Subject: Shelf for small equipment in 19 inch racks

Hello,

We sell cabling hardware to installers. Their customers keep buying routers, small switches, recorders and power units that have no rack ears, and these end up lying on top of other equipment. We need a 1U vented cantilever shelf: fixed to the front posts only, so that it suits two-post racks, wall cabinets and full cabinets alike.

The equipment is up to 430 mm wide, 250 mm deep and 30 mm high, and should fit within the shelf's own rack unit. Allow for 20 kg, spread over the shelf. Loaded like that, the shelf may hang no more than 1 mm into the unit below. Twice the load, put on by mistake, must not bring it down. The equipment runs warm and has no forced air, so air must be able to pass through the floor.

The racks follow EIA-310 (IEC 60297). A unit is 44.45 mm high and its front panel 482.6 x 43.65 mm. The post holes are 465.1 mm apart across and 31.75 mm apart in height, with M6 cage nuts. The opening between the posts is 450 mm. Our wall cabinets are shallow, so please stay within 350 mm of depth.

One technician fits or removes the shelf from the front with an ordinary screwdriver, without touching the neighbouring units. Keep it under 3 kg, with no sharp corners where hands and cables go. Anything that conducts must be earthed through the rack, without an extra wire.

It will be used in dry rooms indoors and should match our satin black cabinets. We expect to sell about 4,000 a year, ordered in repeat batches. This is a cheap product and installers compare prices, so cost matters a great deal.

Kind regards

The designer's answer:

**What 20 kg does to the front posts**

The load is 196 N, and a steel shelf of this size adds about 23 N of its own. With only the front posts to hold it, each side carries 110 N, centred about 150 mm back. That gives 110 N x 148 mm = 16 N m a side at the posts, within a panel only 43.65 mm high.

Height is the other problem. Equipment 30 mm high leaves about 14 mm of the unit for the floor, its stiffening and its sag.

**Walls beside the equipment, not beams under it**

Beams under the floor could be at most 14 mm deep. In 2 mm sheet that is a section modulus of 2 x 14² / 6 = 65 mm³ a side, and over 230 MPa before any local peak. Walls folded up beside the equipment use height that is otherwise idle. They stand 35.65 mm high from the deck's underside and also stop equipment from sliding off sideways.

Separate brackets, welded or riveted to a tray, would work too. They put a joint where the moment is greatest and add pieces to a cheap product. One folded blank does the whole job: deck, two walls, two ears and two lips.

The shelf is 300 mm deep. Its flat deck is 292 mm long, so a 250 mm device leaves 42 mm for plugs. Using the full 350 mm would move the load's centre back by 25 mm and raise the moment by a sixth.

The walls keep their full height for the first 100 mm, then slope to a tip 9 mm above the deck's underside. The moment falls to nothing at the rear: 200 mm back, the wall is still 22 mm high and sees about 11 MPa (37 N x 50 mm / 161 mm³). The tip can't be lower, because the press brake's die needs about 7 mm of flange beyond the bend line.

**The ears decide the sheet**

The walls are lightly stressed. Their weakest section is just behind the ears, where a notch leaves 29.65 mm of wall: 110 N x 139 mm / 293 mm³ = 52 MPa.

The ears work harder. The load tips the shelf, so the top of each ear presses on the post and the lower screw is pulled. Between that screw and the ear's top edge there are 37.7 mm, so the pull is 16.2 N m / 0.0377 m = 430 N. It reaches the screw through sheet bent across its thickness. I estimate a peak of about 290 MPa near the lower screw, still to be tested.

- **Thinner sheet:** at 1.5 mm the ear's bending stress rises by (2 / 1.5)² = 1.8, past yield, and its deflection by 2.4.
- **Thicker sheet:** at 3 mm the shelf weighs 3.5 kg, over the limit.
- **Aluminium:** it is a third as stiff, so it needs about 3 mm to sag as little, and that sheet costs more than 2 mm steel.

So the sheet is 2 mm S355 steel, in its cold-forming grade S355MC. The 355 MPa yield covers the estimated peak; ordinary 235 MPa steel would not.

**A heel beside the lower screw**

The lower screw sits 5.95 mm above the ear's foot, but the deck's underside is at 8 mm. A wall that ended at the deck would leave the screw holding a free foot, which would bend. So 5 mm of wall behind each ear fold runs down to the foot as a heel, and takes the pull in its own plane.

The heel is cut from the deck's front corner. A round-ended notch, 4 mm wide, frees it from the deck fold. The front lip is 415 mm wide, to leave sheet for the two heels and the feet of the ears.

**A deck that stays flat enough**

As a plain sheet between the walls, the deck would sag about 5 mm (5WL³/384EI, with L = 436 mm and I = 195 mm⁴). Lips folded down at front and rear raise I to about 850 mm⁴. Lips folded up would stiffen it too, but would block equipment and plugs.

The lips end 1 mm above the ears' feet. The panel itself sits 0.4 mm above the unit's border, so there are 1.4 mm for sag before the shelf enters the next unit. The deck's top is 10 mm above the feet, which leaves 33.65 mm to the top of the ears.

Fifteen slots of 50 x 6 mm let air through, in three rows of five at 70 mm pitch. They lie at 45 degrees. A front-to-back cut through a column of three then loses about 25 mm of the deck's 292 mm; slots running front to back would take 150 mm.

**Fitting the rack**

The body is 444 mm wide, 3 mm clear of each post. A wider body would bring the ear folds closer to the mounting slots. These now start 6.2 mm from the bend line, just outside the 6 mm half-width of the die, so the fold doesn't distort them.

The mounting slots are 9 x 7 mm, long axis across the rack. Two wall folds and two ear folds lie between left and right holes, and the slots give M6 screws about 1.4 mm either way after coating.

At 5 N m an M6 screw clamps with about 5 / (0.2 x 0.006) = 4.2 kN. Even if the ear levers on its outer edge, the lower screw is pulled by only about 1 kN. Four screws at a friction of 0.1 hold 1.7 kN against a weight of 220 N.

**Making 4,000 a year**

A dedicated die for a blank of half a metre would not pay at this number. A turret punch cuts the slots and outline with stock tools, which asks for one vent size at one angle, one 3 mm radius on the free corners, and webs at least one sheet thick.

A press brake makes six folds in four strokes, all with a 2 mm inside radius. The ears and front lip share a line and a direction, so they fold together; the rear lip follows, then each wall. The wall tool must end behind the heels. Small reliefs keep the rear folds apart.

Satin black powder, about 80 microns, covers everything. Masking earth patches would add work, so toothed washers bite through the coat instead. Screws, washers and cage nuts are bought.

**Order of assembly**

1. Punch, deburr, fold, check on a rack gauge, coat, and pack with the hardware.
2. In the rack, clip four cage nuts into one free unit.
3. Pass the shelf in from the front until the ears meet the posts.
4. Start the lower screws, then the upper ones, each on a toothed washer.
5. Level, tighten to 5 N m, and load.

**Check against the brief**

- **Rack fit:** met. Ears 482.6 x 43.65 mm before coating, which adds about 0.16 mm and keeps them inside the 44.45 mm unit; holes on 465.1 x 31.75 mm, coated body about 444.2 mm in the 450 mm opening.
- **Depth under 350 mm:** met, 300 mm.
- **Equipment 430 x 250 x 30 mm:** met. Flat deck 436 x 283 mm behind the heel notches, 33.65 mm of height.
- **Mass under 3 kg:** met, about 2.35 kg.
- **20 kg, at most 1 mm into the unit below:** to be tested. I estimate a 1.8 mm drop at the rear lip, so 0.4 mm of intrusion, or 0.8 mm if the ears slip down onto the screws.
- **Twice the load:** to be tested. The wall stays near 100 MPa, but twice the estimated 290 MPa peak is past yield, so the ears would yield locally near the lower screws. The shelf would also hang about 2 mm into the next unit. Before release, the ears' collapse load must be worked out; if it is under 40 kg, they need stiffening at the lower screws.
- **Air through the floor:** not shown. The openings are only about 3% of the deck, and a 430 x 250 mm device can cover all fifteen, leaving only the gap under its feet. Equipment temperatures are to be tested; if they are too high, the deck needs more slots, also beyond the device.
- **Fitting from the front by one person:** met. The equipment comes off first, then four screws, then the shelf straight out. Unloaded, it lies within its ears' 43.65 mm height, so the neighbours stay untouched. The screws must be bought with a cross recess, to suit an ordinary screwdriver.
- **No sharp corners:** met by 3 mm radii on the free corners and deburred edges.
- **Earthing:** to be tested through the washers.
- **Satin black, dry rooms:** met by the powder coat.
- **Cost:** not costed. A batch price for sheet, punching, folding, coating and hardware has to be worked out before release.

The sag allowance is the tightest point. Evenly loaded, the shelf uses up the gap to a full-height neighbour. With 20 kg on a 200 mm square I estimate 0.85 mm of intrusion, and slipped ears would take that past 1 mm. Heavy items belong near the ears. A hard sideways shove on a loaded shelf may also yield a small spot at the heel notch. Both points stay open. The deck, its lips and the walls' rear tips should go up by about 1 mm, which the 3.65 mm above a 30 mm device allows, and the notch needs a larger radius or a sum for the sideways force.

design.py (build123d, millimetres) builds the pieces and their assembly, and ends with product, the parts list, where each made piece names the folder of its shop programs. Its other words: bodies: what moves as one, the first standing still; order: each copy with the way it comes from, and how far; stands: false if it is held, hung or bolted down; mounted: what a wall, door or bench holds; carries: the load of its use; yearly: how many are made in a year; spec: the ratings, loads, sizes and flows of such a product; tools: tool points with their payload.

FILE: design.py
"""1U cantilever vented shelf for a 19 inch rack: one blank of sheet steel, punched, folded and powder coated."""
from build123d import *


# Sheet
T = 2
R = T                # inside radius of every fold
CORNER_R = 3         # free corners of ears, heels, lips and wall tips
RELIEF = T / 2       # a rear corner relief's reach past its folds, and its radius

# Ears: they mate with the posts of an EIA-310 rack (rack 19 1U) by four M6 screws
PANEL_W = 482.6
PANEL_H = 43.65
HOLE_PITCH_X = 465.1
HOLE_PITCH_Z = 31.75
HOLE_L, HOLE_W = 9, 7
HEEL = 5             # wall carried down beside the lower screw, long enough to lie on the die
NOTCH_R = T          # round ends of the notch that frees the heel from the deck

# Tray: x runs across the rack, y = 0 is the ears' front face, z = 0 their lower edge
WIDTH = 444          # over the walls: passes the 450 between the posts, and keeps the holes off the die
DEPTH = 300
DECK_Z = 8           # the deck's underside
SAG_ROOM = 1         # the lips end this far above the ears' feet
FRONT_LIP_W = 415    # the ears' feet are cut from the sheet beside it
LEVEL_L = 100        # the walls keep their full height this far back
TIP_H = 17           # and fall to this height, the least that lies on the die

# Vents, centred on the deck
VENT_L, VENT_W = 50, 6
VENT_ANGLE = 45
VENT_PITCH = 70
VENT_COLUMNS, VENT_ROWS = 5, 3

RATED_KG = 20

# Where the flats end and the folds begin
DECK_X = WIDTH / 2 - T - R
FRONT_Y = -T - R
REAR_Y = -DEPTH + T + R
WALL_Z = DECK_Z + T + R
LIP_Z = DECK_Z - R
EAR_X = WIDTH / 2 + R
HEEL_Y = FRONT_Y - HEEL
NOTCH_Y = HEEL_Y - 2 * NOTCH_R

# Rear lip and walls end short of each other's folds
REAR_LIP_W = 2 * (DECK_X - RELIEF)
TIP_Y = REAR_Y + RELIEF


def fold(centre, axis, start, length):
    """A quarter turn of sheet about axis, beginning at the direction start."""
    with BuildPart() as bend:
        with BuildSketch(Plane(centre, x_dir=start, z_dir=axis)):
            Circle(R + T)
            Circle(R, mode=Mode.SUBTRACT)
            Rectangle(R + T, R + T, align=Align.MIN, mode=Mode.INTERSECT)
        extrude(amount=length)
    return bend.part


def make_shelf():
    with BuildPart() as shelf:
        # Right half of the deck, notched for the heel and relieved at its rear corner
        with BuildSketch(Plane.XY.offset(DECK_Z)) as deck:
            Polygon((0, REAR_Y), (DECK_X, REAR_Y), (DECK_X, NOTCH_Y), (FRONT_LIP_W / 2, NOTCH_Y),
                    (FRONT_LIP_W / 2, FRONT_Y), (0, FRONT_Y), align=None)
            fillet(deck.vertices().group_by(Axis.Y)[1].sort_by(Axis.X)[0], NOTCH_R)
            with Locations((DECK_X, REAR_Y)):
                Circle(RELIEF, mode=Mode.SUBTRACT)
        extrude(amount=T)

        # Side wall, folded up; it tapers as the bending moment falls, and its heel takes the lower screw's pull
        add(fold((DECK_X, TIP_Y, WALL_Z), (0, 1, 0), (1, 0, 0), NOTCH_Y - TIP_Y))
        with BuildSketch(Plane.YZ.offset(WIDTH / 2 - T)) as wall:
            Polygon((FRONT_Y, 0), (FRONT_Y, PANEL_H), (-LEVEL_L, PANEL_H), (TIP_Y, TIP_H),
                    (TIP_Y, WALL_Z), (HEEL_Y, WALL_Z), (HEEL_Y, 0), align=None)
            tip = wall.vertices().group_by(Axis.X)[0].sort_by(Axis.Y)[-1]
            heel = wall.vertices().group_by(Axis.Y)[0].sort_by(Axis.X)[0]
            fillet([tip, heel], CORNER_R)
            with Locations((HEEL_Y - NOTCH_R, WALL_Z)):
                Circle(NOTCH_R, mode=Mode.SUBTRACT)
        extrude(amount=T)

        # Ear, folded outward, with its two mounting slots
        add(fold((EAR_X, FRONT_Y, 0), (0, 0, 1), (0, 1, 0), PANEL_H))
        with BuildSketch(Plane.XZ) as ear:
            with Locations((EAR_X, 0)):
                Rectangle(PANEL_W / 2 - EAR_X, PANEL_H, align=Align.MIN)
            fillet(ear.vertices().group_by(Axis.X)[-1], CORNER_R)
            with Locations((HOLE_PITCH_X / 2, PANEL_H / 2)), GridLocations(0, HOLE_PITCH_Z, 1, 2):
                SlotOverall(HOLE_L, HOLE_W, mode=Mode.SUBTRACT)
        extrude(amount=T)

        # Front and rear lips, folded down to stiffen the deck's free edges
        add(fold((0, FRONT_Y, LIP_Z), (1, 0, 0), (0, 1, 0), FRONT_LIP_W / 2))
        add(fold((0, REAR_Y, LIP_Z), (1, 0, 0), (0, 0, 1), REAR_LIP_W / 2))
        for back, width in ((0, FRONT_LIP_W), (DEPTH - T, REAR_LIP_W)):
            with BuildSketch(Plane.XZ.offset(back)) as lip:
                with Locations((0, SAG_ROOM)):
                    Rectangle(width / 2, LIP_Z - SAG_ROOM, align=Align.MIN)
                fillet(lip.vertices().group_by(Axis.X)[-1].sort_by(Axis.Y)[0], CORNER_R)
            extrude(amount=T)

        # Left half
        mirror(about=Plane.YZ)

        # Vents, all slanting the same way
        with BuildSketch(Plane.XY.offset(DECK_Z)):
            with Locations((0, -DEPTH / 2)), GridLocations(VENT_PITCH, VENT_PITCH, VENT_COLUMNS, VENT_ROWS):
                SlotOverall(VENT_L, VENT_W, rotation=VENT_ANGLE)
        extrude(amount=T, mode=Mode.SUBTRACT)
    return shelf.part


if __name__ == "__main__":
    shelf = make_shelf()
    assembly = Compound(children=[
        Location((0, 0, 0)) * shelf,  # Shelf-1
    ])

product = {
    "name": "1U cantilever vented rack shelf",
    "yearly": 4000,
    "pieces": {"Shelf": {
        "folder": "shelf",
        "material": "structural steel S355",  # its cold-forming sheet S355MC: the same yield, folds at one thickness
        "finish": "black paint",              # satin black powder coat
    }},
    "bodies": {"frame": ["Shelf-1"]},
    "order": [{"put": ["Shelf-1"]}],
    "stands": False,
    # Four M6 screws and cage nuts hold it by its ears, on toothed washers that bite through the coat and earth it
    "mounted": ["Shelf-1"],  # this rack hardware isn't drawn
    "carries": [{"on": ["Shelf-1"], "newtons": round(RATED_KG * 9.81)}],  # spread evenly over the deck
    "spec": {
        "size": [PANEL_W, DEPTH, PANEL_H],
        "grams": 2350,
        "rated_kg": RATED_KG,
        "mates": [["Shelf-1", "rack 19 1U"]],
        "swap": {"pull": [0, 1, 0], "grip": "Shelf-1", "tools": True},  # the four screws come out first
    },
}
